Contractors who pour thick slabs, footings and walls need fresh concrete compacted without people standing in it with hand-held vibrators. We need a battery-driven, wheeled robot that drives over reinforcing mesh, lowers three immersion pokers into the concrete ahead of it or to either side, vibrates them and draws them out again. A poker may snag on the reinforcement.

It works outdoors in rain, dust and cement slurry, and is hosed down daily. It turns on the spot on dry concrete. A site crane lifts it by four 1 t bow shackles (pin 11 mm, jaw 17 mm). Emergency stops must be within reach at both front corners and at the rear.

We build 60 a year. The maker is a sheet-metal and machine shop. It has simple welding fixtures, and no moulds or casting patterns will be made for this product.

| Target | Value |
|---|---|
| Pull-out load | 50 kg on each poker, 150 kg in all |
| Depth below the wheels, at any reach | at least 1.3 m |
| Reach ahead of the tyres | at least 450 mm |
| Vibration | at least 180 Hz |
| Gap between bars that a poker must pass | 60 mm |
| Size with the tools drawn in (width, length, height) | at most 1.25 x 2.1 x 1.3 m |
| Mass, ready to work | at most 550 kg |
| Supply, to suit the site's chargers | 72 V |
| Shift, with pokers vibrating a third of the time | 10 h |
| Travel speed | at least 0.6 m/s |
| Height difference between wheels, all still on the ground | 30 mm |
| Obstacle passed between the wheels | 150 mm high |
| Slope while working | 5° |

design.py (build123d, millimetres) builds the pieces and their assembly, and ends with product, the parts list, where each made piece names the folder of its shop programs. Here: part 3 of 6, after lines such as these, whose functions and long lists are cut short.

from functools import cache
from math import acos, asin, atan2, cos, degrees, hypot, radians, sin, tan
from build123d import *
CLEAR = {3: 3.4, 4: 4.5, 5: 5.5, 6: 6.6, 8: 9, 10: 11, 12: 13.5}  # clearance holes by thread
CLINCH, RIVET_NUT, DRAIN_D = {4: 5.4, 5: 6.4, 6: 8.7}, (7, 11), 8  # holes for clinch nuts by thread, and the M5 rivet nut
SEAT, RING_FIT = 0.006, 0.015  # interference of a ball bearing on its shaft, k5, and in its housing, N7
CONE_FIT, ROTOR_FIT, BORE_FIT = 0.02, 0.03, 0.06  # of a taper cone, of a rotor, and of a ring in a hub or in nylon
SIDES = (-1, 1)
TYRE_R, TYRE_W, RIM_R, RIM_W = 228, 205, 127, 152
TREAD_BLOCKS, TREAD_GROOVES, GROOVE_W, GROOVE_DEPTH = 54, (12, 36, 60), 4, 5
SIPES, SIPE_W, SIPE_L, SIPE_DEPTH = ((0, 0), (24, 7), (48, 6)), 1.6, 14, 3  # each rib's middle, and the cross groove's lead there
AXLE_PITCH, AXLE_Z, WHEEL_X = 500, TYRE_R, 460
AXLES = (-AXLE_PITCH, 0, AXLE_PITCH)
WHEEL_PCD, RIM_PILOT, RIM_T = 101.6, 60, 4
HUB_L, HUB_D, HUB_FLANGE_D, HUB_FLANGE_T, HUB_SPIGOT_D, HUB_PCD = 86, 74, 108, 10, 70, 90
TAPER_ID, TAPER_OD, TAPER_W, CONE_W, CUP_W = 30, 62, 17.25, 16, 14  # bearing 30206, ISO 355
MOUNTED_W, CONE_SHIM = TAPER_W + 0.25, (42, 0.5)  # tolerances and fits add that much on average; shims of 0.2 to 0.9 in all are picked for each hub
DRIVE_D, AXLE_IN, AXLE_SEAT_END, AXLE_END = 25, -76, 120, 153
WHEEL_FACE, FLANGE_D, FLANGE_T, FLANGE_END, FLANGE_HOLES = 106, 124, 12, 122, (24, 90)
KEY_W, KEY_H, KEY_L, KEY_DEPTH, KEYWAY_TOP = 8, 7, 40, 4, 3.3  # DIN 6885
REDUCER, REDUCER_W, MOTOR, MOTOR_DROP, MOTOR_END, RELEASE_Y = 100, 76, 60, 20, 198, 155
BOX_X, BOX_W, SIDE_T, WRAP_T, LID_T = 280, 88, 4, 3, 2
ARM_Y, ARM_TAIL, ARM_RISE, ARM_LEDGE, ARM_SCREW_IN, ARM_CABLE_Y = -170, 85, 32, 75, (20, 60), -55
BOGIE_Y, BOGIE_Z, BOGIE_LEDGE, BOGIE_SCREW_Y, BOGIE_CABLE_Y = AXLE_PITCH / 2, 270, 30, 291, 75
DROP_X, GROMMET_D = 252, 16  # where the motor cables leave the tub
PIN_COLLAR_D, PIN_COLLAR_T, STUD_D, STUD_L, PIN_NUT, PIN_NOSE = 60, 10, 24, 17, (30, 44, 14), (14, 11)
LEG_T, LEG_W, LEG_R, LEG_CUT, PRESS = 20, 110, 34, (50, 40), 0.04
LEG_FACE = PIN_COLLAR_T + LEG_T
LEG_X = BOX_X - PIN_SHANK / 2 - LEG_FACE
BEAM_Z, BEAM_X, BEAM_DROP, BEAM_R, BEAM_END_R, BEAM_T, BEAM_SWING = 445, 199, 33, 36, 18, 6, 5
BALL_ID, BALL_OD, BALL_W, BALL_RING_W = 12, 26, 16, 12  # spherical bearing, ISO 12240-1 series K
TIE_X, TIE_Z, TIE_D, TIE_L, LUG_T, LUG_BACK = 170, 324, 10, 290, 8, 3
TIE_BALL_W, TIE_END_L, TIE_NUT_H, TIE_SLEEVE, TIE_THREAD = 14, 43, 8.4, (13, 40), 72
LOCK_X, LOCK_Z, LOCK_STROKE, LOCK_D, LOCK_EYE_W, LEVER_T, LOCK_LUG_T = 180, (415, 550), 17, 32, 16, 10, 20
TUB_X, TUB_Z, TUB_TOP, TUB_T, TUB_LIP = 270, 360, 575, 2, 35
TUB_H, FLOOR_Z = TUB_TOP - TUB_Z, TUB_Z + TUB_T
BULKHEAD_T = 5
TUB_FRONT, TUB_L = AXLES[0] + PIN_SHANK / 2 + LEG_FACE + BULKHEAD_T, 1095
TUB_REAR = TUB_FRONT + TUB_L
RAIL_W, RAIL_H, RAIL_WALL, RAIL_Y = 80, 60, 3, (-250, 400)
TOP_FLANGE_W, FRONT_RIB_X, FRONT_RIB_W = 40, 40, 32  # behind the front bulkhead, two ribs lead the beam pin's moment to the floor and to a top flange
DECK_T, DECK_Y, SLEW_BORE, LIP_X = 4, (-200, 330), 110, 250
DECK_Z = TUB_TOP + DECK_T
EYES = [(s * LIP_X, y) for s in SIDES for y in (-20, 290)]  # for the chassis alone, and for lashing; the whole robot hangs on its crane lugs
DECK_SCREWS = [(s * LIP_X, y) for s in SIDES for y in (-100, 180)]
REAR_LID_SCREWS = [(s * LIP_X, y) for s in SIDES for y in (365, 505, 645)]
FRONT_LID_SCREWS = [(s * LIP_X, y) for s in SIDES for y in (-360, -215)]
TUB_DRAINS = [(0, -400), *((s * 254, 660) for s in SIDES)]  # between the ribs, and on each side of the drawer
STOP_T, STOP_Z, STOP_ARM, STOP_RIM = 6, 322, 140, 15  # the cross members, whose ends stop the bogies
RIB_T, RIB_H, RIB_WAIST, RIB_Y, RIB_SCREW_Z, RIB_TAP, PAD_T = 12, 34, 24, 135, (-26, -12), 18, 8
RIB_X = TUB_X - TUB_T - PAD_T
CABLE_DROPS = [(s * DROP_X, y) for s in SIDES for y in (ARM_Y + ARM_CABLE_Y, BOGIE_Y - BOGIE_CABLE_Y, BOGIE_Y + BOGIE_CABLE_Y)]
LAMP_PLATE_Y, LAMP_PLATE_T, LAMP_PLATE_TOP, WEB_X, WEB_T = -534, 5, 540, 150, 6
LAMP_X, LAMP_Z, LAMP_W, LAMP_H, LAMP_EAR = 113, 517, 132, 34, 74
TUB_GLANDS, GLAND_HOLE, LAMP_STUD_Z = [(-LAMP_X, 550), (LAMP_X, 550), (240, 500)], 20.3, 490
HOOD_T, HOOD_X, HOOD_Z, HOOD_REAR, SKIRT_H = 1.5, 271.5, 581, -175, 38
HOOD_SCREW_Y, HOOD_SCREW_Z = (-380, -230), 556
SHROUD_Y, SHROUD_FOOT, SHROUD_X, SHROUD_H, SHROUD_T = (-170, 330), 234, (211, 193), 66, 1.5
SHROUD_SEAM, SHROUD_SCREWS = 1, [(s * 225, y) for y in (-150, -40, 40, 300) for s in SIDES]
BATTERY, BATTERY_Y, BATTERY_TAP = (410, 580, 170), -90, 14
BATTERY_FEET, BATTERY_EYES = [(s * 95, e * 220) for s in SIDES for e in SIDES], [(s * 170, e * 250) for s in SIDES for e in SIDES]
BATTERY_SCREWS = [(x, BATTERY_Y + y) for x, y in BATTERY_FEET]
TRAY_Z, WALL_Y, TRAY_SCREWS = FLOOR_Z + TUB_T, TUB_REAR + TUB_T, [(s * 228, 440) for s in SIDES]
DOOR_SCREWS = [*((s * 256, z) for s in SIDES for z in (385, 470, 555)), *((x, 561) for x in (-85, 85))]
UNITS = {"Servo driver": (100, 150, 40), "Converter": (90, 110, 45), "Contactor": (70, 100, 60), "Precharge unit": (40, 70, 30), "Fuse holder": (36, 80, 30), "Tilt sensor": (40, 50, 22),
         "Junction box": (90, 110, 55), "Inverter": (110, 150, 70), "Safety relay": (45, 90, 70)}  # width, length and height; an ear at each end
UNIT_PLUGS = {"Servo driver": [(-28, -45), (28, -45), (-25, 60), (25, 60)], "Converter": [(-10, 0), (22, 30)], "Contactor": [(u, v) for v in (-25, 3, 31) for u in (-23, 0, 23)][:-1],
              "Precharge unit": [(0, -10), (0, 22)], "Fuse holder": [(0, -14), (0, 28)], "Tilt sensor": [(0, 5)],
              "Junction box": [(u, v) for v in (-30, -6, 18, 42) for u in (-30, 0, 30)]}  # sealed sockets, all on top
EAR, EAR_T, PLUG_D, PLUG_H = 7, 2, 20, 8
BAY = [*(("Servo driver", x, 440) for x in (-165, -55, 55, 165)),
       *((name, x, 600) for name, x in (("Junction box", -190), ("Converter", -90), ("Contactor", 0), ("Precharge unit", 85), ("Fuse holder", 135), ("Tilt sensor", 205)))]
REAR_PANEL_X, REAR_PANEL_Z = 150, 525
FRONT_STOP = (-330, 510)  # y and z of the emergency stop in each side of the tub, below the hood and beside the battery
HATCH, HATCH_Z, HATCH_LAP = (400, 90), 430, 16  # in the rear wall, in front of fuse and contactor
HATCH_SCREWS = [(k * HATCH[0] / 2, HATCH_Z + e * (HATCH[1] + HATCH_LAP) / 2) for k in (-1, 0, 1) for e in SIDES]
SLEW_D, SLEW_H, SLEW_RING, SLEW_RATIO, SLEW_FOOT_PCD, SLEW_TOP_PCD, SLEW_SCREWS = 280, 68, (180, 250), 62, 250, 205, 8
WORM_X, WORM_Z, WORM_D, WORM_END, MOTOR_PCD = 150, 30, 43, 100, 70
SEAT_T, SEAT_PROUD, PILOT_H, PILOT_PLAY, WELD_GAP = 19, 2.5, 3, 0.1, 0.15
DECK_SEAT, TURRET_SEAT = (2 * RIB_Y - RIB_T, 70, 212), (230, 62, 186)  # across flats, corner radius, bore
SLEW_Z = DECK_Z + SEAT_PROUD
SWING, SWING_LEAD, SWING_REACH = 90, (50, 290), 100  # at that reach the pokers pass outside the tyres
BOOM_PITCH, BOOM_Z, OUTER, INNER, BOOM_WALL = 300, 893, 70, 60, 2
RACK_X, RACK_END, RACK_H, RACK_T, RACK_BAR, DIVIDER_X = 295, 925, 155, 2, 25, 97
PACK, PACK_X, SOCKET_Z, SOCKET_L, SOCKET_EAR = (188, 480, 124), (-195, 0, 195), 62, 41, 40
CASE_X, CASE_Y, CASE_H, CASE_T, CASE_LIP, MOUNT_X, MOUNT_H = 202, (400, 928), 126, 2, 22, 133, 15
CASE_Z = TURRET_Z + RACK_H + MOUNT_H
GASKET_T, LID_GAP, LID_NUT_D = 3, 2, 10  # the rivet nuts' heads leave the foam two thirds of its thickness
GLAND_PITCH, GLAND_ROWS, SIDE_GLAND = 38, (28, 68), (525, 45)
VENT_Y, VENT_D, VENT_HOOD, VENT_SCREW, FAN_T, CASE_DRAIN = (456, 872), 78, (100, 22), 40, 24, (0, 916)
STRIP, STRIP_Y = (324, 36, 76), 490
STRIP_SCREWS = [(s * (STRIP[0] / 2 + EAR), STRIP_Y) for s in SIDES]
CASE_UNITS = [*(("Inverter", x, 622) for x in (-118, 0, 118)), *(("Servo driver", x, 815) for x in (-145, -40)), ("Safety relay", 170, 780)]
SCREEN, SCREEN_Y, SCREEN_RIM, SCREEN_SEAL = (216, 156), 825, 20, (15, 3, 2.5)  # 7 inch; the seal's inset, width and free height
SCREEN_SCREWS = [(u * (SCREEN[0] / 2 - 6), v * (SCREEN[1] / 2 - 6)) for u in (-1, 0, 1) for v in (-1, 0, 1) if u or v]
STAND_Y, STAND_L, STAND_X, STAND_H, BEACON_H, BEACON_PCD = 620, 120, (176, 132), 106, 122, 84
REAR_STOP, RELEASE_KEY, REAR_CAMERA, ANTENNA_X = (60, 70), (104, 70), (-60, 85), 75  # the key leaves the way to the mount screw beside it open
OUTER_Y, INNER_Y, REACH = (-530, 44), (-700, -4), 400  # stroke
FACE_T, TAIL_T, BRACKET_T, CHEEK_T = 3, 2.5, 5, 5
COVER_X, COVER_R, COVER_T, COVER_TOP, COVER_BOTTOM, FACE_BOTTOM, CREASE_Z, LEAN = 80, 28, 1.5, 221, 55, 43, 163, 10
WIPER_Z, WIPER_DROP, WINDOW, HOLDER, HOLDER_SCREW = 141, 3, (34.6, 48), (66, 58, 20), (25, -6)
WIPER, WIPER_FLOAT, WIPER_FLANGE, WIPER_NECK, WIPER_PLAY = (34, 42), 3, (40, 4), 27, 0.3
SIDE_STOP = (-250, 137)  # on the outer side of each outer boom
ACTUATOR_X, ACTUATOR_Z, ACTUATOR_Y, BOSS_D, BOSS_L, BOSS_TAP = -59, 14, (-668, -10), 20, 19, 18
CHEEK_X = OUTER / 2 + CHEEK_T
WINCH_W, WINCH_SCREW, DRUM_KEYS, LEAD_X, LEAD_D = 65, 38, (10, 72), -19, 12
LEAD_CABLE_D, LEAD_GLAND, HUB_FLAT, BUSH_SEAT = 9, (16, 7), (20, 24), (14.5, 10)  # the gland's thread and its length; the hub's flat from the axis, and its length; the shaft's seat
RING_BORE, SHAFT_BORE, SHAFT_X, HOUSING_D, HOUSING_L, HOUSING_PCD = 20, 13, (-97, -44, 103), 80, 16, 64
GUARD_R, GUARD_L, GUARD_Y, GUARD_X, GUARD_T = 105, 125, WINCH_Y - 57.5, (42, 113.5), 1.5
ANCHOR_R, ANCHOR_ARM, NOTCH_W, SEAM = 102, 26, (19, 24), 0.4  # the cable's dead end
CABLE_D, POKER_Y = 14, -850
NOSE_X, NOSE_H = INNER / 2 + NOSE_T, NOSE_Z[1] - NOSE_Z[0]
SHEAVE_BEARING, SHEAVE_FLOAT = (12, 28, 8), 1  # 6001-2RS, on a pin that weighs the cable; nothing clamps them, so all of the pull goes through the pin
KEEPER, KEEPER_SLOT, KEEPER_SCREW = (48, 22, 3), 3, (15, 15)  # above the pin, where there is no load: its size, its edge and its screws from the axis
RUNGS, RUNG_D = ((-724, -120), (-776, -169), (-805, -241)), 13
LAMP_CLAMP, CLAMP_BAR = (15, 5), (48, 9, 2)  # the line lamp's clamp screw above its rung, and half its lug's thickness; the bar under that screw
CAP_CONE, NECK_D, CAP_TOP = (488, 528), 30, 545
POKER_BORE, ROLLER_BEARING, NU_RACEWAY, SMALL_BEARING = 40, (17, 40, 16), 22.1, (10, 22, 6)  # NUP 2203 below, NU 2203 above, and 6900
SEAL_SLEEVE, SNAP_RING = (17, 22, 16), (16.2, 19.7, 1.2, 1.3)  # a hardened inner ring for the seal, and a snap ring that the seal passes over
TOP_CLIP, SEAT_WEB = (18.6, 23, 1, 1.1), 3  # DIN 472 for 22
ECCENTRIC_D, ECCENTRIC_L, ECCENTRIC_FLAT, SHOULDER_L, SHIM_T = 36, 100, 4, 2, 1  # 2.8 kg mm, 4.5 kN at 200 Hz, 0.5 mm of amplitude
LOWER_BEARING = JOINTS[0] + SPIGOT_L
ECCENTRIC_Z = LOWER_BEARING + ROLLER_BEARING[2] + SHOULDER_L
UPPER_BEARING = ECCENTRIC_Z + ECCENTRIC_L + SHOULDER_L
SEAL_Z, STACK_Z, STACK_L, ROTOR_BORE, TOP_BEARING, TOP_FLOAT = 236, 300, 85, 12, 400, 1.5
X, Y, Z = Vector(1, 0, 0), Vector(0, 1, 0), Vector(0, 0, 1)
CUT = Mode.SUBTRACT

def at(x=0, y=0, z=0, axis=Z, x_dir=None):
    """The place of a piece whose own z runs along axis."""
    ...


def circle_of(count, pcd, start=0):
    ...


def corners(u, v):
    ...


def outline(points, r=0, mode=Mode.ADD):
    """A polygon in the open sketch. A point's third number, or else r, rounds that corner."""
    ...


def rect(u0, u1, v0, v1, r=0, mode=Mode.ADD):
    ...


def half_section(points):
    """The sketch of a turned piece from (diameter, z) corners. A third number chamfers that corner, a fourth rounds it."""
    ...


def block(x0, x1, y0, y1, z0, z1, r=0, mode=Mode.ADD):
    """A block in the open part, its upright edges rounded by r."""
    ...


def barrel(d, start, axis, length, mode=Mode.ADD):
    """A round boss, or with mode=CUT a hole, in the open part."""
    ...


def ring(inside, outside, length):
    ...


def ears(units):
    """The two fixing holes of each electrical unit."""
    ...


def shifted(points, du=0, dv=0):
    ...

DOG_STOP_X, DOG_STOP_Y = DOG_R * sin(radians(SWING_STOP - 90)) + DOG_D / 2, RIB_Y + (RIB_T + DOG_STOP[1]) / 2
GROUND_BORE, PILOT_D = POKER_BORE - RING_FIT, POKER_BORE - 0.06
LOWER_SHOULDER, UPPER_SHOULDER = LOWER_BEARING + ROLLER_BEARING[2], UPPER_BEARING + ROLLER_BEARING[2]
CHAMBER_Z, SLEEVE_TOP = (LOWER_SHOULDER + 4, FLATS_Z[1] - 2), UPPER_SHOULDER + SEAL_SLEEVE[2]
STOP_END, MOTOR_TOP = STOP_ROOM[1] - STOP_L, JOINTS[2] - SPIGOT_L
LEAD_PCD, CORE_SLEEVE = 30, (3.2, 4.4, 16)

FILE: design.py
@cache
def make_bearing_seat():
    """Bonded in on top of the stator, and of steel, so that it grips the top bearing when hot. Four sleeved holes pass the phases and the thermal switches' pair."""
    low, d, bore, web, clip = STACK_Z + STACK_L, GROUND_BORE - 0.06, SMALL_BEARING[1] - RING_FIT, TOP_BEARING - SEAT_WEB, TOP_BEARING + SMALL_BEARING[2]
    with BuildPart() as seat:
        revolve(half_section([(36.5, low), (d, low, 0.4), (d, MOTOR_TOP, 0.5), (bore, MOTOR_TOP, 0.4), (bore, clip + TOP_CLIP[3]), (TOP_CLIP[1], clip + TOP_CLIP[3]), (TOP_CLIP[1], clip),
                              (bore, clip), (bore, TOP_BEARING), (19, TOP_BEARING), (19, web), (36.5, web)]))
        for point in circle_of(4, LEAD_PCD):
            barrel(CORE_SLEEVE[1] + 0.1, (*point, web), Z, MOTOR_TOP - web, CUT)
    return seat.part


ROTOR_FOOT, ROTOR_TOP = LOWER_BEARING - 22, TOP_BEARING + SMALL_BEARING[2] + 1
JOURNALS = [(ROLLER_BEARING[0] + SEAT, LOWER_BEARING + 1, LOWER_SHOULDER), (ROLLER_BEARING[0] + SEAT, UPPER_BEARING, SLEEVE_TOP + 4), (ROLLER_BEARING[0] - 1, SLEEVE_TOP + 4, STACK_Z),
            (ROTOR_BORE + ROTOR_FIT, STACK_Z, TOP_BEARING - TOP_FLOAT), (SMALL_BEARING[0] - 0.01, TOP_BEARING - TOP_FLOAT, ROTOR_TOP)]  # ground: diameter, from, to


@cache
def make_rotor_shaft():
    """One piece with its weight, whose flat also takes the vice while the nut is tightened."""
    (d, start, _), top = JOURNALS[0], ECCENTRIC_Z + ECCENTRIC_L
    with BuildPart() as shaft:
        revolve(half_section([(0, ROTOR_FOOT), (16, ROTOR_FOOT, 1), (16, start - 3), (13.8, start - 3), (13.8, start), (d, start, 0.5), (d, LOWER_SHOULDER), (22, LOWER_SHOULDER),
                              (22, ECCENTRIC_Z), (ECCENTRIC_D, ECCENTRIC_Z, 0.5), (ECCENTRIC_D, top, 0.5), (21.5, top), (21.5, UPPER_BEARING),
                              *(corner for d, z0, z1 in JOURNALS[1:] for corner in ((d, z0), (d, z1, 0.4))), (0, ROTOR_TOP)]))
        block(-ECCENTRIC_D, -ECCENTRIC_FLAT, -ECCENTRIC_D, ECCENTRIC_D, ECCENTRIC_Z - 0.5, top + 0.5, mode=CUT)
        with Locations((0, 0, SLEEVE_TOP)):
            add(ring(SNAP_RING[0], SNAP_RING[1], SNAP_RING[3]), mode=CUT)
    return shaft.part


# ---------------------------------------------------------------- standard parts

CAP_HEAD = {3: 5.5, 4: 7, 5: 8.5, 6: 10, 8: 13, 10: 16}
BUTTON_HEAD = {3: 5.7, 4: 7.6, 5: 9.5, 6: 10.5, 8: 14}
HEX = {5: (8, 4.7), 6: (10, 5.2), 8: (13, 6.8), 10: (16, 8.4), 12: (18, 10.8), 16: (24, 14.8), 24: (36, 21.5)}  # across flats, height of a full nut
WELD_NUT, CLINCH_BODY = {6: (18.5, 7), 8: (22.5, 10)}, {4: (7.9, 2), 5: (8.7, 2), 6: (11, 4)}  # diameter and height
PITCH = {3: 0.5, 4: 0.7, 5: 0.8, 6: 1, 8: 1.25, 10: 1.5, 12: 1.75}


def hexagon(flats, z, height, mode=Mode.ADD):
    with BuildSketch(Plane.XY.offset(z)) as plan:
        RegularPolygon(flats / 2, 6, major_radius=False)
    extrude(plan.sketch, height, mode=mode)


@cache
def fastener(standard):
    """A screw or nut from its standard's name, such as ISO4762 M8x25."""
    kind, size = standard.split(" M")
    d, length = int(size.partition("x")[0]), float(size.partition("x")[2] or 0)
    with BuildPart() as piece:
        if kind in ("ISO4032", "ISO4035", "ISO10511"):
            flats, height = HEX[d][0], d / 2 if kind == "ISO4035" else HEX[d][1]
            hexagon(flats, 0, height)
            if kind == "ISO10511":
                barrel(0.9 * flats, (0, 0, height), Z, 0.3 * d)
            barrel(d, (0, 0, 0), Z, 2 * d, CUT)
        else:
            shank = [(0, -length), (d, -length, min(0.12 * d, 0.6)), (d, 0)]
            if kind == "ISO4762":
                top, head = d, [(CAP_HEAD[d], 0), (CAP_HEAD[d], d, 0.1 * d)]
            elif kind == "ISO7380":
                top, head = 0.55 * d, [(BUTTON_HEAD[d], 0), (BUTTON_HEAD[d], 0.08 * d), (0.8 * BUTTON_HEAD[d], 0.33 * d), (0.85 * d, 0.55 * d)]
            else:
                top, head = 0, []
            revolve(half_section([*shank, *head, (0, top)]))
            if kind == "ISO4017":
                hexagon(HEX[d][0], 0, 0.63 * d)
            else:
                hexagon({"ISO4762": 0.8, "ISO7380": 0.6, "ISO4026": 0.5}[kind] * d, top, -0.45 * d, CUT)
    return piece.part


@cache
def inner_ring(bore, outside, width, raceway=None):
    return ring(bore, raceway or bore + 0.32 * (outside - bore), width)


@cache
def outer_ring(bore, outside, width, raceway=None):
    return ring((raceway or bore + 0.32 * (outside - bore)) + 0.1, outside, width)


@cache
def key(width=KEY_W, height=KEY_H, length=KEY_L):
    with BuildPart() as piece:
        with BuildSketch(Plane.YZ):
            SlotOverall(length, width, rotation=90)
        extrude(amount=height)
    return piece.part


@cache
def o_ring(bore, cord):
    with BuildPart() as piece:
        Torus((bore + cord) / 2, cord / 2)
    return piece.part


@cache
def ball(bore, sphere, width):
    with BuildPart() as piece:
        Sphere(sphere / 2)
        Cylinder(sphere, width, mode=Mode.INTERSECT)
        Cylinder(bore / 2, width, mode=CUT)
    return piece.part


@cache
def make_ball_ring():
    with BuildPart() as piece:
        Cylinder(BALL_OD / 2, BALL_RING_W)
        Sphere(11.15, mode=CUT)
    return piece.part


@cache
def make_rod_end():
    with BuildPart() as piece:
        Cylinder(16, BALL_RING_W)
        block(12, 20, -6, 6, -BALL_RING_W / 2, BALL_RING_W / 2)
        barrel(12, (20, 0, 0), X, 34)
        Sphere(11.15, mode=CUT)
    return piece.part


@cache
def make_tie_end():
    with BuildPart() as piece:
        Cylinder(14, 10.5)
        block(10, 21, -7.5, 7.5, -5.25, 5.25)
        barrel(19, (21, 0, 0), X, TIE_END_L - 21)
        barrel(TIE_D, (TIE_END_L, 0, 0), -X, 20, CUT)
        Sphere(9.55, mode=CUT)
    return piece.part


@cache
def make_pin_nut():
    flats, flange, height = PIN_NUT
    with BuildPart() as nut:
        revolve(half_section([(0, 0), (flange, 0), (flange, 2), (flats, 5), (0, 5)]))
        hexagon(flats, 0, height)
        barrel(STUD_D, (0, 0, 0), Z, height, CUT)
    return nut.part


@cache
def circlip(inside, outside, t, _):
    width = (outside - inside) / 2
    with BuildPart() as clip:
        add(ring(inside, outside, t))
        block(-outside, 0, -0.4 * width, 0.4 * width, 0, t, mode=CUT)
        for e in SIDES:
            barrel(width / 2, (*circle_of(1, inside + width, 180 + e * 14)[0], 0), Z, t, CUT)
    return clip.part


@cache
def make_grease_nipple():
    with BuildPart() as nipple:
        revolve(half_section([(0, -5), (6, -5, 0.5), (6, 3), (4, 5), (6.5, 8), (3, 10.5), (0, 10.5)]))
        hexagon(7, 0, 3)
    return nipple.part


LOCK_L = LOCK_Z[1] - LOCK_Z[0]
LOCK_PISTON = (58, 8)  # below the upper eye with the beam level, and thickness


@cache
def make_lock_cylinder():
    """Measured from its upper eye, with the valve on its side."""
    top, t = LOCK_PISTON
    with BuildPart() as case:
        barrel(24, (0, 0.1 - LOCK_EYE_W / 2, 0), Y, LOCK_EYE_W - 0.2)
        block(-9, 9, -6, 6, -36, 0)
        barrel(LOCK_D, (0, 0, -34), -Z, top + t + LOCK_STROKE + 6 - 34)
        barrel(22, (0, 0, -48), X, 40)
        barrel(12.1, (0, -LOCK_EYE_W / 2, 0), Y, LOCK_EYE_W, CUT)
        barrel(25.1, (0, 0, LOCK_STROKE - top), -Z, t + 2 * LOCK_STROKE, CUT)
        barrel(12.1, (0, 0, -top), -Z, LOCK_L, CUT)
    return case.part


@cache
def make_lock_rod():
    """Measured from its eye."""
    top, t = LOCK_PISTON
    with BuildPart() as rod:
        barrel(24, (0, 0.1 - LOCK_EYE_W / 2, 0), Y, LOCK_EYE_W - 0.2)
        barrel(12, (0, 0, 0), Z, LOCK_L - top)
        barrel(25, (0, 0, LOCK_L - top), -Z, t)
        barrel(12.1, (0, -LOCK_EYE_W / 2, 0), Y, LOCK_EYE_W, CUT)
    return rod.part


@cache
def make_shoulder_screw():
    """Its shoulder seats on z = 0."""
    head = LOCK_EYE_W + 0.25
    with BuildPart() as screw:
        revolve(half_section([(0, -16), (10, -16, 0.6), (10, 0), (12, 0), (12, head), (18, head), (18, head + 9, 0.8), (0, head + 9)]))
        hexagon(6, head + 9, -5, CUT)
    return screw.part


@cache
def weld_nut(d):
    flange, height = WELD_NUT[d]
    with BuildPart() as nut:
        barrel(flange, (0, 0, 0), Z, 1.5)
        hexagon(HEX[d][0], 0, height)
        barrel(d, (0, 0, 0), Z, height, CUT)
    return nut.part


@cache
def clinch_nut(d):
    body, height = CLINCH_BODY[d]
    with BuildPart() as nut:
        revolve(half_section([(d, -0.9), (CLINCH[d], -0.9), (CLINCH[d], 0), (body, 0), (body, height), (d, height)]))
    return nut.part


@cache
def make_clinch_stud():
    with BuildPart() as stud:
        revolve(half_section([(0, 0), (5, 0), (5, 12, 0.5), (0, 12)]))
    return stud.part


@cache
def make_blind_nut():
    with BuildPart() as nut:
        add(clinch_nut(4))
        revolve(half_section([(4, 2), (6, 2), (6, 10, 0.5), (0, 10), (0, 7.5), (4, 7.5)]))
    return nut.part

@cache
def make_lid_rivet_nut():
    with BuildPart() as nut:
        revolve(half_section([(5, LID_GAP), (LID_NUT_D, LID_GAP), (LID_NUT_D, 0), (RIVET_NUT[0], 0), (RIVET_NUT[0], -14, 0.8), (0, -14), (0, -RIVET_NUT[1]), (5, -RIVET_NUT[1])]))
    return nut.part


@cache
def make_rivet_nut():
    """Flush with z = 0."""
    with BuildPart() as nut:
        revolve(half_section([(5, 0), (RIVET_NUT[0], 0), (RIVET_NUT[0], -RIVET_NUT[1], 0.4), (5, -RIVET_NUT[1])]))
    return nut.part


@cache
def make_eye_bolt():
    with BuildPart() as eye:
        revolve(half_section([(0, -20), (8, -20, 0.6), (8, 0), (20, 0), (20, 4), (14, 6), (0, 6)]))
        with Locations(at(0, 0, 18, Y)):
            Torus(14, 4)
    return eye.part


@cache
def make_rail_plug():
    with BuildPart() as plug:
        block(-RAIL_W / 2, RAIL_W / 2, -RAIL_H / 2, RAIL_H / 2, 0, 4, 2 * RAIL_WALL)
        x, y = RAIL_W / 2 - RAIL_WALL + PRESS, RAIL_H / 2 - RAIL_WALL + PRESS
        block(-x, x, -y, y, -15, 0, RAIL_WALL + 1)
        block(-34, 34, -24, 24, -15, 0, 3, CUT)
    return plug.part


@cache
def panel_nut(d):
    with BuildPart() as nut:
        hexagon(d + 6, 0, 5)
        barrel(d, (0, 0, 0), Z, 5, CUT)
    return nut.part


@cache
def gland(cable, thread=20):
    """As closed on a cable of that size."""
    with BuildPart() as piece:
        revolve(half_section([(0, -10), (thread, -10, 0.8), (thread, 0), (thread + 3, 0), (thread + 3, 7), (thread + 7, 7, 1), (thread + 7, 16, 3), (0, 16)]))
        hexagon(thread + 4, 0, 5)
        barrel(cable + 0.5, (0, 0, -10), Z, 26, CUT)
    return piece.part


@cache
def make_drum_gland():
    thread, length = LEAD_GLAND
    with BuildPart() as piece:
        revolve(half_section([(0, -length), (thread, -length, 0.8), (thread, 0), (thread, 5), (thread + 2, 5), (thread + 2, 16, 2), (0, 16)]))
        hexagon(thread + 2, 0, 4)
        barrel(LEAD_CABLE_D + 0.5, (0, 0, -length), Z, length + 16, CUT)
    return piece.part


@cache
def make_lead_bush():
    """Its flange, at its free thickness, lies on z = 0; its stem lines the shaft's hole into the bore."""
    flange, bore = 1.2 * (HUB_FLAT[0] - LEAD_GLAND[1] - BUSH_SEAT[1]), LEAD_CABLE_D + 0.5
    with BuildPart() as bush:
        revolve(half_section([(bore, -4.5, 0.6), (LEAD_D, -4.5), (LEAD_D, 0), (BUSH_SEAT[0] - 0.5, 0), (BUSH_SEAT[0] - 0.5, flange), (bore, flange)]))
    return bush.part


@cache
def make_poker_gland():
    """Flush with the neck below and with the cable above, so that nothing hooks under the shoe. A pin spanner turns it."""
    bore = CABLE_D + 0.2
    with BuildPart() as piece:
        revolve(half_section([(bore, -10), (20, -10, 0.8), (20, 0), (NECK_D, 0), (NECK_D, 14, 0, 15), (bore + 0.4, 32), (bore, 32)]))
        for s in SIDES:
            barrel(4, (0, s * NECK_D / 2, 6), Y * -s, 4, CUT)
    return piece.part


MOTOR_SOCKET = (33, 22, 12)  # diameter, height, depth


@cache
def make_motor_socket():
    d, height, depth = MOTOR_SOCKET
    with BuildPart() as piece:
        revolve(half_section([(0, 0), (d, 0), (d, height, 1), (24, height, 0.5), (24, height - depth), (0, height - depth)]))
    return piece.part


@cache
def make_motor_plug():
    with BuildPart() as piece:
        revolve(half_section([(0, -MOTOR_SOCKET[2]), (24, -MOTOR_SOCKET[2], 0.5), (24, 0), (30, 0), (30, 16, 3), (0, 16)]))
    return piece.part


LOAD_PIN_HEAD = (18, 8)


@cache
def make_load_pin():
    """Measured from the sheave's middle. Its head stands clear of the right cheek."""
    (d, h), shank, end, head = LOAD_PIN_HEAD, SHEAVE_BEARING[0] - 0.03, -NOSE_X - 9, NOSE_X + 1.5
    with BuildPart() as pin:
        revolve(half_section([(0, end), (shank, end, 1), (shank, head), (d, head), (d, head + h, 1), (0, head + h)]))
        block(KEEPER_SLOT, d, -d, d, -NOSE_X - KEEPER[2] - 0.2, -NOSE_X + 0.2, mode=CUT)
    return pin.part


@cache
def make_elbow():
    with BuildPart() as elbow:
        barrel(20, (0, 0, -10), Z, 10)
        revolve(half_section([(0, 0), (26, 0), (26, 26, 5), (0, 26)]))
        barrel(20, (0, 0, 14), X, 42)
    return elbow.part


# ---------------------------------------------------------------- wheels and drives

@cache
def make_tyre():
    """Siped blocks in five ribs, and two shoulders, between wavy cross grooves."""
    crown = lambda z: TYRE_R - z * z / 520
    bead = RIM_W / 2
    wall = [(crown(74), 74), (TYRE_R - 17, 85), (TYRE_R - 27, 94), (TYRE_R - 40, 100), (TYRE_R - 56, TYRE_W / 2, 50), (RIM_R + 29, 97, 40), (RIM_R + 15, 84), (RIM_R + 14, bead), (RIM_R, bead)]
    ribs = [p for z in TREAD_GROOVES for a, b in [(z - GROOVE_W / 2, z + GROOVE_W / 2)]
            for p in ((crown(a), a), (crown(a) - GROOVE_DEPTH, a), (crown(b) - GROOVE_DEPTH, b), (crown(b), b))]
    inside = [(RIM_R, bead - 10), (RIM_R + 18, bead - 6), (RIM_R + 34, 90), (TYRE_R - 50, 93), (TYRE_R - 27, 74), (TYRE_R - 14, 35)]
    half = ribs + wall + inside
    with BuildSketch(Plane.XZ) as section:
        outline([*half, *((p[0], -p[1], *p[2:]) for p in half[::-1])])
    floor = [(crown(z) - GROOVE_DEPTH + 1, z) for z in (24, 48, 72)] + [(TYRE_R - 20, 83), (TYRE_R - 29, 91), (TYRE_R - 38, 103)]
    wave = [(0, 0), (2, 12), (7, 24), (9, 36), (6, 48), (1, 60), (-2, 76), (0, 104)]
    path = [(y, -z) for y, z in wave[:0:-1]] + wave
    with BuildPart() as groove:
        with BuildSketch(Plane.YZ.offset(TYRE_R - 38)):
            outline([*((y - GROOVE_W / 2, z) for y, z in path), *((y + GROOVE_W / 2, z) for y, z in path[::-1])])
        extrude(amount=42)
        revolve(half_section([(0, 103), (0, -103), *((2 * r, -z) for r, z in floor[::-1]), *((2 * r, z) for r, z in floor)]), mode=CUT)
        block(0, 2 * TYRE_R, -20, 20, -102.9, 102.9, mode=Mode.INTERSECT)
    with BuildPart() as sipes:
        for z, lead in {(s * z, lead) for z, lead in SIPES for s in SIDES}:
            block(crown(z) - SIPE_DEPTH, TYRE_R + 1, lead - SIPE_L / 2, lead + SIPE_L / 2, z - SIPE_W / 2, z + SIPE_W / 2)
    with BuildPart() as tyre:
        revolve(section.sketch)
        with PolarLocations(0, TREAD_BLOCKS):
            add(groove.part, mode=CUT)
        with PolarLocations(0, TREAD_BLOCKS, 180 / TREAD_BLOCKS):
            add(sipes.part, mode=CUT)
    return tyre.part


RIM_FACE = BOX_X + BOX_W / 2 + WHEEL_FACE - WHEEL_X


@cache
def make_rim():
    bead, d, t = RIM_W / 2, 2 * RIM_R, 2.5
    with BuildPart() as rim:
        revolve(half_section([(d + 26, bead), (d + 26, bead + 6), (d + 20, bead + 6), (d + 16, bead + t), (d - 2 * t, bead + t), (d - 2 * t, 52), (d - 41, 40), (d - 41, -25),
                              (150, RIM_FACE + RIM_T + 4), (136, RIM_FACE + RIM_T), (RIM_PILOT + 0.4, RIM_FACE + RIM_T), (RIM_PILOT + 0.4, RIM_FACE), (138, RIM_FACE), (153, RIM_FACE + 4),
                              (d - 39, -30), (d - 2 * t, -52), (d - 2 * t, -bead - t), (d + 16, -bead - t), (d + 20, -bead - 6), (d + 26, -bead - 6), (d + 26, -bead),
                              (d, -bead), (d, -50), (d - 36, -27), (d - 36, 38), (d, 50), (d, bead)]))
        for point in circle_of(4, WHEEL_PCD):
            barrel(CLEAR[12], (*point, RIM_FACE), Z, RIM_T, CUT)
    return rim.part


def servo_body(x, z, y0, y1):
    """Stator, brake and encoder cap of a 60 mm servo motor along y, from y0 to y1."""
    for a, b, size in ((0, 0.07, MOTOR), (0.07, 0.58, MOTOR - 4), (0.58, 0.84, MOTOR), (0.84, 1, MOTOR - 8)):
        with BuildSketch(Plane.XZ.offset(-y0 - a * (y1 - y0))) as section:
            rect(x - size / 2, x + size / 2, z - size / 2, z + size / 2, 9)
        extrude(section.sketch, (a - b) * (y1 - y0))


@cache
def hollow_output(width):
    """A reducer's output sleeve with the blank of its wheel."""
    with BuildPart() as sleeve:
        Cylinder(20, width)
        Cylinder(38, 24)
        Cylinder(DRIVE_D / 2, width, mode=CUT)
        block(0, DRIVE_D / 2 + KEYWAY_TOP, -KEY_W / 2, KEY_W / 2, -width, width, mode=CUT)
    return sleeve.part


def reducer_body(width):
    with BuildSketch(Plane.YZ) as section:
        RectangleRounded(REDUCER, REDUCER, 10)
    extrude(section.sketch, width / 2, both=True)
    barrel(40.1, (-width / 2, 0, 0), X, width, CUT)
    barrel(78, (-12.05, 0, 0), X, 24.1, CUT)


WHEEL_PLUG = (0, 125, MOTOR / 2 - MOTOR_DROP + 8)


@cache
def make_wheel_gearmotor():
    with BuildPart() as unit:
        reducer_body(REDUCER_W)
        servo_body(0, -MOTOR_DROP, REDUCER / 2, MOTOR_END)
        block(-10, 10, WHEEL_PLUG[1] - 32, WHEEL_PLUG[1], 0, WHEEL_PLUG[2] + 9, 3)
        barrel(10, (0, RELEASE_Y, -MOTOR_DROP - MOTOR / 2), -Z, 4)
        for point in circle_of(4, HUB_PCD, 45):
            for s in SIDES:
                barrel(8, (s * REDUCER_W / 2, *point), X * -s, 16, CUT)
    return unit.part


@cache
def make_winch_gearmotor():
    with BuildPart() as unit:
        reducer_body(WINCH_W)
        servo_body(0, 25, -REDUCER / 2, -205)
        block(-10, 10, -150, -118, -22, 0, 3)
        for point in corners(WINCH_SCREW, WINCH_SCREW):
            barrel(CLEAR[5], (-WINCH_W / 2, *point), X, WINCH_W, CUT)
        for e in SIDES:
            barrel(12, (WINCH_W / 2, 0, e * WINCH_SCREW), X, GUARD_X[1] - CHEEK_X - WINCH_W)
            barrel(5, (GUARD_X[1] - CHEEK_X - WINCH_W / 2, 0, e * WINCH_SCREW), -X, 12, CUT)
    return unit.part


SLEW_WHEEL = (19, 45)  # the worm wheel's faces


@cache
def make_slew_housing():
    (inside, outside), (low, high) = SLEW_RING, SLEW_WHEEL
    with BuildPart() as housing:
        revolve(half_section([(SLEW_BORE, 0), (SLEW_D, 0), (SLEW_D, high + 8, 4), (SLEW_BORE, high + 8)]))
        barrel(inside, (0, 0, 0), Z, SLEW_H - 4)
        revolve(half_section([(inside, 0), (DECK_SEAT[2] - PILOT_PLAY, 0), (DECK_SEAT[2] - PILOT_PLAY, -PILOT_H, 0.8), (inside, -PILOT_H)]))
        barrel(MOTOR - 2, (WORM_X, -WORM_END, WORM_Z), Y, 2 * WORM_END)
        block(WORM_X - MOTOR / 2, WORM_X + MOTOR / 2, WORM_END - 14, WORM_END, WORM_Z - MOTOR / 2, WORM_Z + MOTOR / 2)
        revolve(half_section([(inside, low), (257, low), (257, high), (outside + 0.4, high), (outside + 0.4, SLEW_H), (inside, SLEW_H)]), mode=CUT)
        barrel(SLEW_BORE, (0, 0, 0), Z, SLEW_H, CUT)
        for d, y0, y1 in ((WORM_D + 1, -60.1, 60.1), (25.1, -92, WORM_END), (50, WORM_END - 3, WORM_END)):
            barrel(d, (WORM_X, y0, WORM_Z), Y, y1 - y0, CUT)
        for point in circle_of(SLEW_SCREWS, SLEW_FOOT_PCD, 22.5):
            barrel(10, (*point, 0), Z, low - 1, CUT)
        for x, z in shifted(circle_of(4, MOTOR_PCD, 45), WORM_X, WORM_Z):
            barrel(5, (x, WORM_END, z), -Y, 12, CUT)
    return housing.part


@cache
def make_slew_ring():
    (inside, outside), low, high, pilot = SLEW_RING, SLEW_WHEEL[0] + 0.05, SLEW_WHEEL[1] - 0.05, TURRET_SEAT[2] - PILOT_PLAY
    with BuildPart() as wheel:
        revolve(half_section([(inside + 0.1, low), (256, low), (256, high), (outside, high), (outside, SLEW_H, 1), (pilot, SLEW_H),
                              (pilot, SLEW_H + PILOT_H, 0.8), (inside + 0.1, SLEW_H + PILOT_H)]))
        for point in circle_of(SLEW_SCREWS, SLEW_TOP_PCD, 22.5):
            barrel(10, (*point, SLEW_H), -Z, 24, CUT)
    return wheel.part


@cache
def make_slew_worm():
    with BuildPart() as worm:
        revolve(half_section([(0, -90), (25, -90), (25, -60), (WORM_D, -60), (WORM_D, 60), (25, 60), (25, WORM_END - 4), (0, WORM_END - 4)]))
        with BuildSketch(Plane.XY.offset(WORM_END - 32)):
            Circle(7)
            rect(5.5, 8, -8, 8, mode=CUT)
        extrude(amount=32, mode=CUT)
    return worm.part


@cache
def make_swing_gearmotor():
    """Planetary stage, stator, brake and encoder cap, behind a flange on z = 0."""
    with BuildPart() as unit:
        block(-MOTOR / 2, MOTOR / 2, -MOTOR / 2, MOTOR / 2, 0, 8, 3)
        barrel(50, (0, 0, -3), Z, 3)
        barrel(MOTOR - 2, (0, 0, 8), Z, 55)
        for z0, z1, size in ((63, 75, MOTOR), (75, 150, MOTOR - 4), (150, 190, MOTOR), (190, 215, MOTOR - 8)):
            block(-size / 2, size / 2, -size / 2, size / 2, z0, z1, 6)
        block(-44, -20, -10, 10, 125, 150, 3)
        for point in circle_of(4, MOTOR_PCD, 45):
            barrel(CLEAR[5], (*point, 0), Z, 8, CUT)
            barrel(12, (*point, 63), Z, 160, CUT)
        barrel(14.1, (0, 0, -3), Z, 13, CUT)
        barrel(36.1, (0, 0, 9.95), Z, 30.1, CUT)
    return unit.part


@cache
def make_swing_shaft():
    with BuildPart() as shaft:
        revolve(half_section([(0, -30), (14, -30, 0.5), (14, 10), (36, 10), (36, 40), (0, 40)]))
        block(5.5, 8, -8, 8, -30, -3.5, mode=CUT)
    return shaft.part


ACTUATOR_L, ACTUATOR_MOTOR_L = 520, 130  # the case from its eye, and the motor
ROD_OUT = ACTUATOR_Y[1] - ACTUATOR_Y[0] - ACTUATOR_L  # the rod is ordered long, to pass the boom's head


@cache
def make_actuator():
    """Tube, gear case and parallel motor, measured from the rear eye."""
    nose = -ACTUATOR_L
    with BuildPart() as case:
        block(-5, 5, -15, 11, -11, 11)
        block(-17, 17, -60, -15, -20, 60, 6)
        barrel(32, (0, -60, 0), -Y, -60 - nose)
        barrel(33, (0, -60, 40), -Y, ACTUATOR_MOTOR_L)
        barrel(10.2, (-5, 0, 0), X, 10, CUT)
        barrel(20.1, (0, nose, 0), Y, 15, CUT)
        barrel(26.1, (0, nose + 15, 0), Y, REACH + 20, CUT)
    return case.part


@cache
def make_actuator_rod():
    """Measured from its eye."""
    with BuildPart() as rod:
        barrel(24, (0, -12, 0), Y, 26)
        for s in SIDES:
            block(s * 10, s * 13, -12, 14, -13, 13, mode=CUT)
        barrel(20, (0, 14, 0), Y, ROD_OUT + REACH + 1)
        barrel(26, (0, ROD_OUT + REACH + 15, 0), Y, 20)
        barrel(10.2, (-10, 0, 0), X, 20, CUT)
    return rod.part


SLIP_RING_L, SLIP_GLAND = 62, (16, 33, 42)  # the gland's diameter, its place along the axis, and its end


@cache
def make_slip_ring():
    """The rotor's screw terminals lie under the sealed cap on its end. The feed's gland points to the rear."""
    with BuildPart() as case:
        revolve(half_section([(36, 0), (HOUSING_D, 0), (HOUSING_D, 4), (53, 4), (53, 42), (51, 42), (51, 43), (53, 43), (53, SLIP_RING_L, 2), (0, SLIP_RING_L), (0, SLIP_RING_L - 3),
                              (34.1, SLIP_RING_L - 3), (34.1, 2), (36, 2)]))
        barrel(SLIP_GLAND[0], (0, 20, SLIP_GLAND[1]), Y, SLIP_GLAND[2] - 20)
        for point in circle_of(4, HOUSING_PCD, 45):
            barrel(CLEAR[5], (*point, 0), Z, 4, CUT)
    return case.part


CLAMP_TOP = 12


@cache
def make_cable_clamp():
    with BuildPart() as clamp:
        block(-8, 8, -ANCHOR_ARM, 7, WELD_NUT[6][1], CLAMP_TOP, 2)
        block(-8, 8, -ANCHOR_ARM - 10, -ANCHOR_ARM + 10, 0, 18, 2)
        barrel(CABLE_D + 0.2, (-8, -ANCHOR_ARM, 8.5), X, 16, CUT)
        barrel(CLEAR[6], (0, 0, 0), Z, CLAMP_TOP, CUT)
    return clamp.part


@cache
def make_wiper():
    """Its lip is a little wider than the cable, so that it takes off the concrete and does not hold the poker back. Its neck lines the face's hole."""
    length, neck = HOLDER[2] + 2, -FACE_T - 1
    with BuildPart() as wiper:
        with BuildSketch():
            RectangleRounded(*WIPER, 13)
        extrude(amount=length)
        block(-WIPER_FLANGE[0] / 2, WIPER_FLANGE[0] / 2, -WIPER[1] / 2, WIPER[1] / 2, 0, WIPER_FLANGE[1], 6.5)
        barrel(WIPER_NECK, (0, -WIPER_DROP, 0), -Z, -neck)
        barrel(WIPER_NECK - 4, (0, -WIPER_DROP, neck), Z, length - neck - 1.5, CUT)
        barrel(CABLE_D + 0.6, (0, -WIPER_DROP, 0), Z, length, CUT)
    return wiper.part


# ---------------------------------------------------------------- electrical units

@cache
def make_battery():
    """Two handles beside its plug pull it out, and four eye bolts then go into its top."""
    w, l, h = BATTERY
    with BuildPart() as pack:
        block(-w / 2, w / 2, -l / 2, l / 2, 0, h, 10)
        block(-60, 60, l / 2, l / 2 + 22, 70, 110, 4)
        for x in (-130, 130):
            block(x - 60, x + 60, l / 2 - 10, l / 2 + 40, 45, 59, 10)
            block(x - 48, x + 48, l / 2, l / 2 + 28, 45, 59, 4, CUT)
        for points, z, way in ((BATTERY_FEET, 0, Z), (BATTERY_EYES, h, -Z)):
            for point in points:
                barrel(8, (*point, z), way, BATTERY_TAP, CUT)
    return pack.part


@cache
def unit(name):
    """A boxed unit on a foot plate, with a ledge for plugs at the front, sockets on top, and cooling fins on the larger ones."""
    w, l, h = UNITS[name]
    with BuildPart() as case:
        block(-12, 12, -l / 2 - 2 * EAR, l / 2 + 2 * EAR, 0, EAR_T, 4)
        block(-w / 2, w / 2, -l / 2, l / 2, 0, h, 3)
        block(-w / 2, w / 2, -l / 2, 14 - l / 2, h - 12, h, mode=CUT)
        for k in range(-3, 4) if w >= 100 else ():
            block(k * 13 - 4, k * 13 + 4, *((-30, 45) if name in UNIT_PLUGS else (-l / 2, l / 2)), h - 10, h, mode=CUT)
        for point in UNIT_PLUGS.get(name, ()):
            barrel(PLUG_D, (*point, h), Z, PLUG_H)
        for point in ears([(name, 0, 0)]):
            barrel(CLEAR[5], (*point, 0), Z, EAR_T, CUT)
    return case.part


@cache
def make_terminal_strip():
    w, l, h = STRIP
    with BuildPart() as strip:
        block(-w / 2 - 2 * EAR, w / 2 + 2 * EAR, -12, 12, 0, EAR_T, 4)
        block(-w / 2, w / 2, -l / 2, l / 2, 0, h, 2)
        for k in range(-4, 4):
            block((k + 0.5) * GLAND_PITCH - 1, (k + 0.5) * GLAND_PITCH + 1, -l / 2, l / 2, h / 2, h, mode=CUT)
        for x, y in STRIP_SCREWS:
            barrel(CLEAR[5], (x, 0, 0), Z, EAR_T, CUT)
    return strip.part


@cache
def make_poker_pack():
    w, l, h = PACK
    latch = RACK_H - RACK_T - RACK_BAR / 2
    with BuildPart() as pack:
        block(-w / 2, w / 2, -l, 0, 0, h, 8)
        block(-22, 22, -l - 24, -l, SOCKET_Z - RACK_T - 12, SOCKET_Z - RACK_T + 12, 3)
        block(-20, 20, 0, 3, h - 25, latch + 11)
        block(-55, 55, -5, 30, 55, 69, 8)
        block(-43, 43, 0, 20, 55, 69, 4, CUT)
        barrel(CLEAR[5], (0, 0, latch), Y, 3, CUT)
    return pack.part


@cache
def make_pack_socket():
    with BuildPart() as socket_:
        block(-SOCKET_EAR - 8, SOCKET_EAR + 8, -18, 18, 0, 4, 4)
        block(-28, 28, -18, 18, 4, SOCKET_L, 4)
        block(-22.3, 22.3, -12.3, 12.3, SOCKET_L - 24, SOCKET_L, mode=CUT)
        for s in SIDES:
            barrel(CLEAR[5], (s * SOCKET_EAR, 0, 0), Z, 4, CUT)
    return socket_.part


def lamp_case(w, h, depth, screw_x, screw, tab=0):
    """Two ears, and a third screw's tab that far below the middle."""
    with BuildPart() as case:
        block(-screw_x - 6, screw_x + 6, -9, 9, 0, 3, 2)
        block(-w / 2 - 2, w / 2 + 2, -h / 2 - 1, h / 2 + 1, 0, depth, 3)
        if tab:
            block(-8, 8, -tab - 6, 0, 0, 3, 4)
        for point in (*((s * screw_x, 0) for s in SIDES), *[(0, -tab)] * bool(tab)):
            barrel(CLEAR[screw], (*point, 0), Z, 3, CUT)
    return case.part


def lens(w, h, depth):
    with BuildPart() as piece:
        block(-w / 2, w / 2, -h / 2, h / 2, 0, depth, 4)
        fillet(piece.faces().sort_by(Axis.Z)[-1].edges(), 2)
    return piece.part


@cache
def make_line_lamp():
    """A screw across the slit in its lug clamps it on the rung."""
    up, half = LAMP_CLAMP
    with BuildPart() as case:
        block(-21, 21, -23, 23, -28, -4, 4)
        block(-21, 21, -10, 10, -4, up - 5)
        block(-21, 21, -half, 10, up - 5, up + 4)
        barrel(RUNG_D + 0.1, (-21, 0, 0), X, 42, CUT)
        block(-21, 21, -0.75, 0.75, 0, up + 4, mode=CUT)
        barrel(CLEAR[4], (0, -10, up), Y, 10, CUT)
        barrel(4, (0, 0, up), Y, 10, CUT)
    return case.part


@cache
def make_camera():
    with BuildPart() as camera:
        revolve(half_section([(0, -32), (8, -32, 0.6), (8, 0), (22, 0), (22, 5), (14, 8), (0, 8)]))
        with Locations((0, 0, 18)):
            Sphere(14)
        barrel(14, (0, 0, 24), Z, 10)
    return camera.part


def screen_seal_plan(play=0):
    inset, width, _ = SCREEN_SEAL
    with BuildSketch() as plan:
        for half, mode in ((width / 2 + play, Mode.ADD), (-width / 2 - play, CUT)):
            RectangleRounded(*(side - 2 * (inset - half) for side in SCREEN), 8 + half, mode=mode)
    return plan.sketch


@cache
def make_screen_seal():
    with BuildPart() as seal:
        extrude(screen_seal_plan(), SCREEN_SEAL[2])
    return seal.part


@cache
def vent(depth):
    """A rain hood, open below, over a filter mat; behind it a fan or a short spigot of that depth. Its x is up."""
    half, height = VENT_HOOD[0] / 2, VENT_HOOD[1]
    with BuildPart() as hood:
        block(-half, half, -half, half, 0, height, 6)
        chamfer(hood.faces().sort_by(Axis.Z)[-1].edges(), 3)
        block(-half, half - 16, 16 - half, half - 16, 4, height - 2, mode=CUT)
        barrel(VENT_D - 1, (0, 0, 0), -Z, depth)
        barrel(VENT_D - 5, (0, 0, 4), -Z, depth + 4, CUT)
        if depth > 10:
            barrel(30, (0, 0, -4), -Z, depth - 4)
            for u, v in ((VENT_D / 2 - 2, 2), (2, VENT_D / 2 - 2)):
                block(-u, u, -v, v, -depth, 3 - depth)
        for point in corners(VENT_SCREW, VENT_SCREW):
            barrel(4, (*point, 0), Z, 10, CUT)
    return hood.part


@cache
def make_antenna():
    with BuildPart() as piece:
        revolve(half_section([(0, -12), (12, -12, 0.5), (12, 0), (22, 0), (20, 16), (10, 24), (7, 110, 1), (0, 110)]))
    return piece.part


@cache
def make_screen():
    w, h = SCREEN[0] / 2, SCREEN[1] / 2
    with BuildPart() as panel:
        block(-w, w, -h, h, 0, 6, 5)
        block(SCREEN_RIM - w, w - SCREEN_RIM, SCREEN_RIM - h, h - SCREEN_RIM, -30, 0, 4)
        block(-77, 77, -43, 43, 5, 6, mode=CUT)
        extrude(screen_seal_plan(0.5), 0.8 * SCREEN_SEAL[2], mode=CUT)
        for point in SCREEN_SCREWS:
            barrel(CLEAR[4], (*point, 0), Z, 6, CUT)
    return panel.part


@cache
def make_beacon():
    with BuildPart() as base:
        revolve(half_section([(0, 0), (100, 0), (100, 5), (72, 5), (70, 45), (0, 45)]))
        for point in circle_of(2, BEACON_PCD):
            barrel(CLEAR[4], (*point, 0), Z, 5, CUT)
    return base.part


@cache
def make_main_switch():
    with BuildPart() as switch:
        revolve(half_section([(0, -45), (20, -45), (20, -16), (22, -15), (22, 0), (56, 0), (56, 10, 2), (0, 10)]))
        block(-6, 6, -24, 24, 10, 28, 4)
    return switch.part


@cache
def make_stop_button():
    with BuildPart() as piece:
        revolve(half_section([(0, -45), (20, -45), (20, -16), (22, -15), (22, 0), (30, 0), (30, 12), (20, 14), (20, 18), (40, 18), (40, 26), (30, 31), (0, 32)]))
    return piece.part


@cache
def make_release_key():
    with BuildPart() as piece:
        revolve(half_section([(0, -45), (20, -45), (20, -16), (22, -15), (22, 0), (30, 0), (30, 10, 1), (0, 10)]))
        block(-1.5, 1.5, -11, 11, 10, 30)
    return piece.part


@cache
def make_charge_socket():
    with BuildPart() as piece:
        revolve(half_section([(0, -35), (20, -35), (20, -16), (22, -15), (22, 0), (44, 0), (44, 6), (38, 6), (38, 26, 3), (0, 26)]))
    return piece.part


@cache
def make_top_switch():
    with BuildPart() as piece:
        revolve(half_section([(0, -16), (12, -16, 0.5), (12, 16), (9, 16), (9, 22), (0, 22)]))
    return piece.part


@cache
def make_beacon_dome():
    with BuildPart() as piece:
        revolve(half_section([(0, 45), (68, 45), (62, BEACON_H - 10), (46, BEACON_H), (0, BEACON_H)]))
    return piece.part


@cache
def make_poker_stator():
    """The stack with its end windings."""
    with BuildPart() as piece:
        revolve(half_section([(22, 0), (24, 0), (24, -10), (35, -10, 2), (35, 0), (POKER_BORE, 0, 0.5), (POKER_BORE, STACK_L), (35, STACK_L),
                              (35, STACK_L + 10, 2), (24, STACK_L + 10), (24, STACK_L), (22, STACK_L)]))
    return piece.part


@cache
def make_slip_ring_rotor():
    with BuildPart() as piece:
        revolve(half_section([(RING_BORE + 0.08, 0), (27, 0), (27, 3), (34, 3), (34, 41), (RING_BORE + 0.08, 41)]))
    return piece.part


@cache
def make_hub_bearing_cone():
    with BuildPart() as piece:
        revolve(half_section([(TAPER_ID, 0), (49, 0), (49 - 0.4 * CONE_W, CONE_W), (TAPER_ID, CONE_W)]))
    return piece.part


@cache
def make_hub_bearing_cup():
    with BuildPart() as piece:
        front = MOUNTED_W - CUP_W
        revolve(half_section([(49.1 - 0.4 * front, front), (TAPER_OD, front), (TAPER_OD, MOUNTED_W), (49.1 - 0.4 * MOUNTED_W, MOUNTED_W)]))
    return piece.part


@cache
def make_box_mount():
    with BuildPart() as piece:
        revolve(half_section([(0, -8), (5, -8, 0.6), (5, 0), (20, 0), (20, MOUNT_H), (5, MOUNT_H), (5, MOUNT_H - 8), (0, MOUNT_H - 8)]))
    return piece.part


@cache
def grommet(hole=GROMMET_D, bore=11, sheet=2):
    """About the middle of the sheet, with its barb toward -z."""
    t = sheet / 2
    with BuildPart() as piece:
        revolve(half_section([(bore, -t - 3), (hole - 1, -t - 3), (hole + min(1.5, hole / 8), -t - 0.5), (hole + min(1.5, hole / 8), -t), (hole, -t), (hole, t), (hole + 6, t),
                              (hole + 6, t + 2, 0.8), (bore, t + 2)]))
    return piece.part


@cache
def make_drain_valve():
    """A rubber duckbill under a sheet 2 thick."""
    with BuildPart() as piece:
        revolve(half_section([(2, -12), (12, -12, 2), (14, 0), (DRAIN_D, 0), (DRAIN_D, 2), (DRAIN_D + 1, 2), (DRAIN_D - 1, 4), (5, 4)]))
    return piece.part


TRUNKS = ((-16, 18), (16, 16))  # power and control: the y at which each passes the boot, and its diameter


@cache
def make_trunk_boot():
    """A gaiter that keeps rain out of the slew bore. The trunks turn and slide in its necks."""
    bore = TURRET_SEAT[2]
    with BuildPart() as piece:
        revolve(half_section([(0, 0), (bore - 8, 0), (bore - 8, -8), (bore + 0.5, -8, 1), (bore + 0.5, 0), (bore + 3, 0), (bore + 3, 2), (0, 2)]))
        for y, d in TRUNKS:
            barrel(d + 6, (0, y, 2), Z, 10)
            barrel(d + 1, (0, y, 0), Z, 12, CUT)
    return piece.part


# ---------------------------------------------------------------- where everything goes

places, each = {}, {}
HERE = [Location()]


def repeat(frames, table):
    """Sets out one sub-assembly in each of the frames."""
    for name, spots in table.items():
        places[name], each[name] = [frame * spot for frame in frames for spot in spots], len(spots)


def on(points, z, axis=Z):
    return [at(*point, z, axis) for point in points]


def half_turn(s):
    return Rot(0, 0, 0 if s > 0 else 180)


BULKHEAD_Y, FRONT = TUB_FRONT - BULKHEAD_T, AXLES[0]
WORM = at(WORM_X, 0, SLEW_Z + WORM_Z, Y)
TUB_INLETS = [*((at(x, BULKHEAD_Y, z, -Y), BULKHEAD_T) for x, z in TUB_GLANDS), (at(*SWING_LEAD, TUB_TOP, -Z), DECK_T)]
STOP_BUTTONS = [*((at(s * (BOOM_PITCH + COVER_X), SIDE_STOP[0], BOOM_Z + SIDE_STOP[1], X * s), COVER_T) for s in SIDES),
                (at(REAR_STOP[0], CASE_Y[1] + CASE_T, CASE_Z + REAR_STOP[1], Y), CASE_T),
                *((at(s * TUB_X, *FRONT_STOP, X * s), TUB_T) for s in SIDES), (at(0, WALL_Y + TUB_T, REAR_PANEL_Z, Y), TUB_T)]
HEADLAMPS = [at(s * LAMP_X, LAMP_PLATE_Y, LAMP_Z, -Y) for s in SIDES]
repeat(HERE, {
    "Tub": [at(z=TUB_Z)], "Front bulkhead": [at(0, TUB_FRONT, TUB_Z)], "Middle bulkhead": [at(0, BOGIE_Y, FLOOR_Z)], "Rear frame": [at(0, TUB_REAR, TUB_Z)],
    "Bulkhead flange": [at(0, TUB_FRONT, TUB_TOP - TUB_T)], "Bulkhead rib": [at(s * FRONT_RIB_X, TUB_FRONT, FLOOR_Z) for s in SIDES],
    "Rear wall": HERE, "Frame clinch nut": [at(x, TUB_REAR, z, -Y) for x, z in DOOR_SCREWS], "Wall screw": [at(x, WALL_Y + TUB_T, z, Y) for x, z in DOOR_SCREWS],
    "Tray clinch nut": on(TRAY_SCREWS, TRAY_Z), "Tray screw": on(TRAY_SCREWS, TUB_Z, -Z),
    "Rail": [at(s * (LEG_X - RAIL_W / 2), RAIL_Y[0], TUB_Z - RAIL_H / 2, Y) for s in SIDES],
    "Rail plug": [at(s * (LEG_X - RAIL_W / 2), y, TUB_Z - RAIL_H / 2, Y * e) for s in SIDES for e, y in zip(SIDES, RAIL_Y)],
    "Long leg": [at(s * LEG_X, ARM_Y, AXLE_Z, X * s, Y * s) for s in SIDES],
    "Short leg": [*(at(s * LEG_X, BOGIE_Y, BOGIE_Z, X * s, Y * s) for s in SIDES), at(0, BULKHEAD_Y, BEAM_Z, -Y)],
    "Lamp plate": [at(0, LAMP_PLATE_Y, LAMP_PLATE_TOP)], "Lamp web": [at(s * WEB_X, LAMP_PLATE_Y + LAMP_PLATE_T, LAMP_PLATE_TOP) for s in SIDES],
    "Lip weld nut": on(EYES + DECK_SCREWS, TUB_TOP - TUB_T, -Z),
    "Cross member": [at(0, BOGIE_Y + e * STOP_ARM, TUB_Z) for e in SIDES], "Floor grommet": on(CABLE_DROPS, TUB_Z + TUB_T / 2, -Z),
    "Tub gland": [place for place, wall in TUB_INLETS], "Tub gland nut": [place * at(z=-wall, axis=-Z) for place, wall in TUB_INLETS], "Tub drain": on(TUB_DRAINS, TUB_Z),
    "Rear hatch": [at(0, WALL_Y + TUB_T, HATCH_Z)], "Hatch clinch nut": [at(x, WALL_Y, z, -Y) for x, z in HATCH_SCREWS],
    "Hatch screw": [at(x, WALL_Y + TUB_T + HOOD_T, z, Y) for x, z in HATCH_SCREWS],
    "Tub clinch nut": [*on(FRONT_LID_SCREWS + REAR_LID_SCREWS, TUB_TOP - TUB_T, -Z),
                       *(at(s * (TUB_X - TUB_T), y, HOOD_SCREW_Z, X * -s) for s in SIDES for y in HOOD_SCREW_Y)],

    "Battery": [at(0, BATTERY_Y, FLOOR_Z)], "Battery screw": on(BATTERY_SCREWS, TUB_Z, -Z),
    **{name: [at(x, y, TRAY_Z) for kind, x, y in BAY if kind == name] for name in ("Junction box", "Converter", "Contactor", "Precharge unit", "Fuse holder", "Tilt sensor")},
    "Servo driver": [at(x, y, z) for units, z in ((BAY, TRAY_Z), (CASE_UNITS, CASE_Z + CASE_T)) for kind, x, y in units if kind == "Servo driver"],
    "Bay stud": on(ears(BAY), FLOOR_Z), "Bay nut": on(ears(BAY), TRAY_Z + EAR_T),
    "Main switch": [at(REAR_PANEL_X, WALL_Y + TUB_T, REAR_PANEL_Z, Y)], "Charge socket": [at(-REAR_PANEL_X, WALL_Y + TUB_T, REAR_PANEL_Z, Y)],
    "Stop button": [place for place, wall in STOP_BUTTONS],
    "Panel nut": [*(at(s * REAR_PANEL_X, WALL_Y, REAR_PANEL_Z, -Y) for s in SIDES), *(place * at(z=-wall, axis=-Z) for place, wall in STOP_BUTTONS),
                  at(RELEASE_KEY[0], CASE_Y[1], CASE_Z + RELEASE_KEY[1], -Y)],
    "Release key": [at(RELEASE_KEY[0], CASE_Y[1] + CASE_T, CASE_Z + RELEASE_KEY[1], Y)],
    "Headlamp": HEADLAMPS, "Headlamp lens": [lamp * Pos(0, 0, 26) for lamp in HEADLAMPS],
    "Headlamp screw": [lamp * Pos(*point, 3) for lamp in HEADLAMPS for point in ((-LAMP_EAR, 0), (LAMP_EAR, 0), (0, LAMP_STUD_Z - LAMP_Z))],
    "Deck": [at(z=TUB_TOP)], "Deck screw": on(DECK_SCREWS, DECK_Z), "Lifting eye": on(EYES, DECK_Z),
    "Deck rib": [at(0, e * RIB_Y, TUB_TOP) for e in SIDES], "Rib pad": [at(s * (RIB_X + PAD_T / 2), e * RIB_Y, TUB_TOP) for s in SIDES for e in SIDES],
    "Rib screw": [at(s * TUB_X, e * RIB_Y, TUB_TOP + z, X * s) for s in SIDES for e in SIDES for z in RIB_SCREW_Z],
    "Front lid": [at(z=TUB_TOP)], "Rear lid": [at(z=TUB_TOP)], "Tub lid screw": on(FRONT_LID_SCREWS + REAR_LID_SCREWS, TUB_TOP + HOOD_T),
    "Hood crown": [at(z=HOOD_Z + HOOD_T)], "Hood skirt": [at(z=HOOD_Z)], "Hood screw": [at(s * HOOD_X, y, HOOD_SCREW_Z, X * s) for s in SIDES for y in HOOD_SCREW_Y],
    "Front shroud": [at(z=DECK_Z)], "Rear shroud": [at(z=DECK_Z)],
    "Shroud end": [at(0, y + e * SHROUD_T / 2, DECK_Z) for e, y in zip(SIDES, SHROUD_Y)], "Shroud screw": on(SHROUD_SCREWS, DECK_Z + SHROUD_T),
    "Deck seat": [at(z=SLEW_Z - SEAT_T)], "Swing stop": [at(DOG_STOP_X, e * DOG_STOP_Y, DECK_Z) for e in SIDES],
    "Slew housing": [at(z=SLEW_Z)], "Slew ring": [at(z=SLEW_Z)], "Slew worm": [WORM], "Slew foot screw": on(circle_of(SLEW_SCREWS, SLEW_FOOT_PCD, 22.5), SLEW_Z - SEAT_T, -Z),
    "Swing gearmotor": [WORM * Pos(0, 0, WORM_END)], "Swing gearmotor shaft": [WORM * Pos(0, 0, WORM_END)],
    "Swing motor screw": [WORM * Pos(*point, WORM_END + 8) for point in circle_of(4, MOTOR_PCD, 45)],
})

# Pivots: left and right arm, left and right bogie, balance beam
PIVOT_AXES = ((ARM_Y, AXLE_Z), (BOGIE_Y, BOGIE_Z))
PIVOTS = [*(at(s * (LEG_X + LEG_FACE), y, z, X * s) for y, z in PIVOT_AXES for s in SIDES), at(0, BULKHEAD_Y - LEG_FACE, BEAM_Z, -Y, Z)]
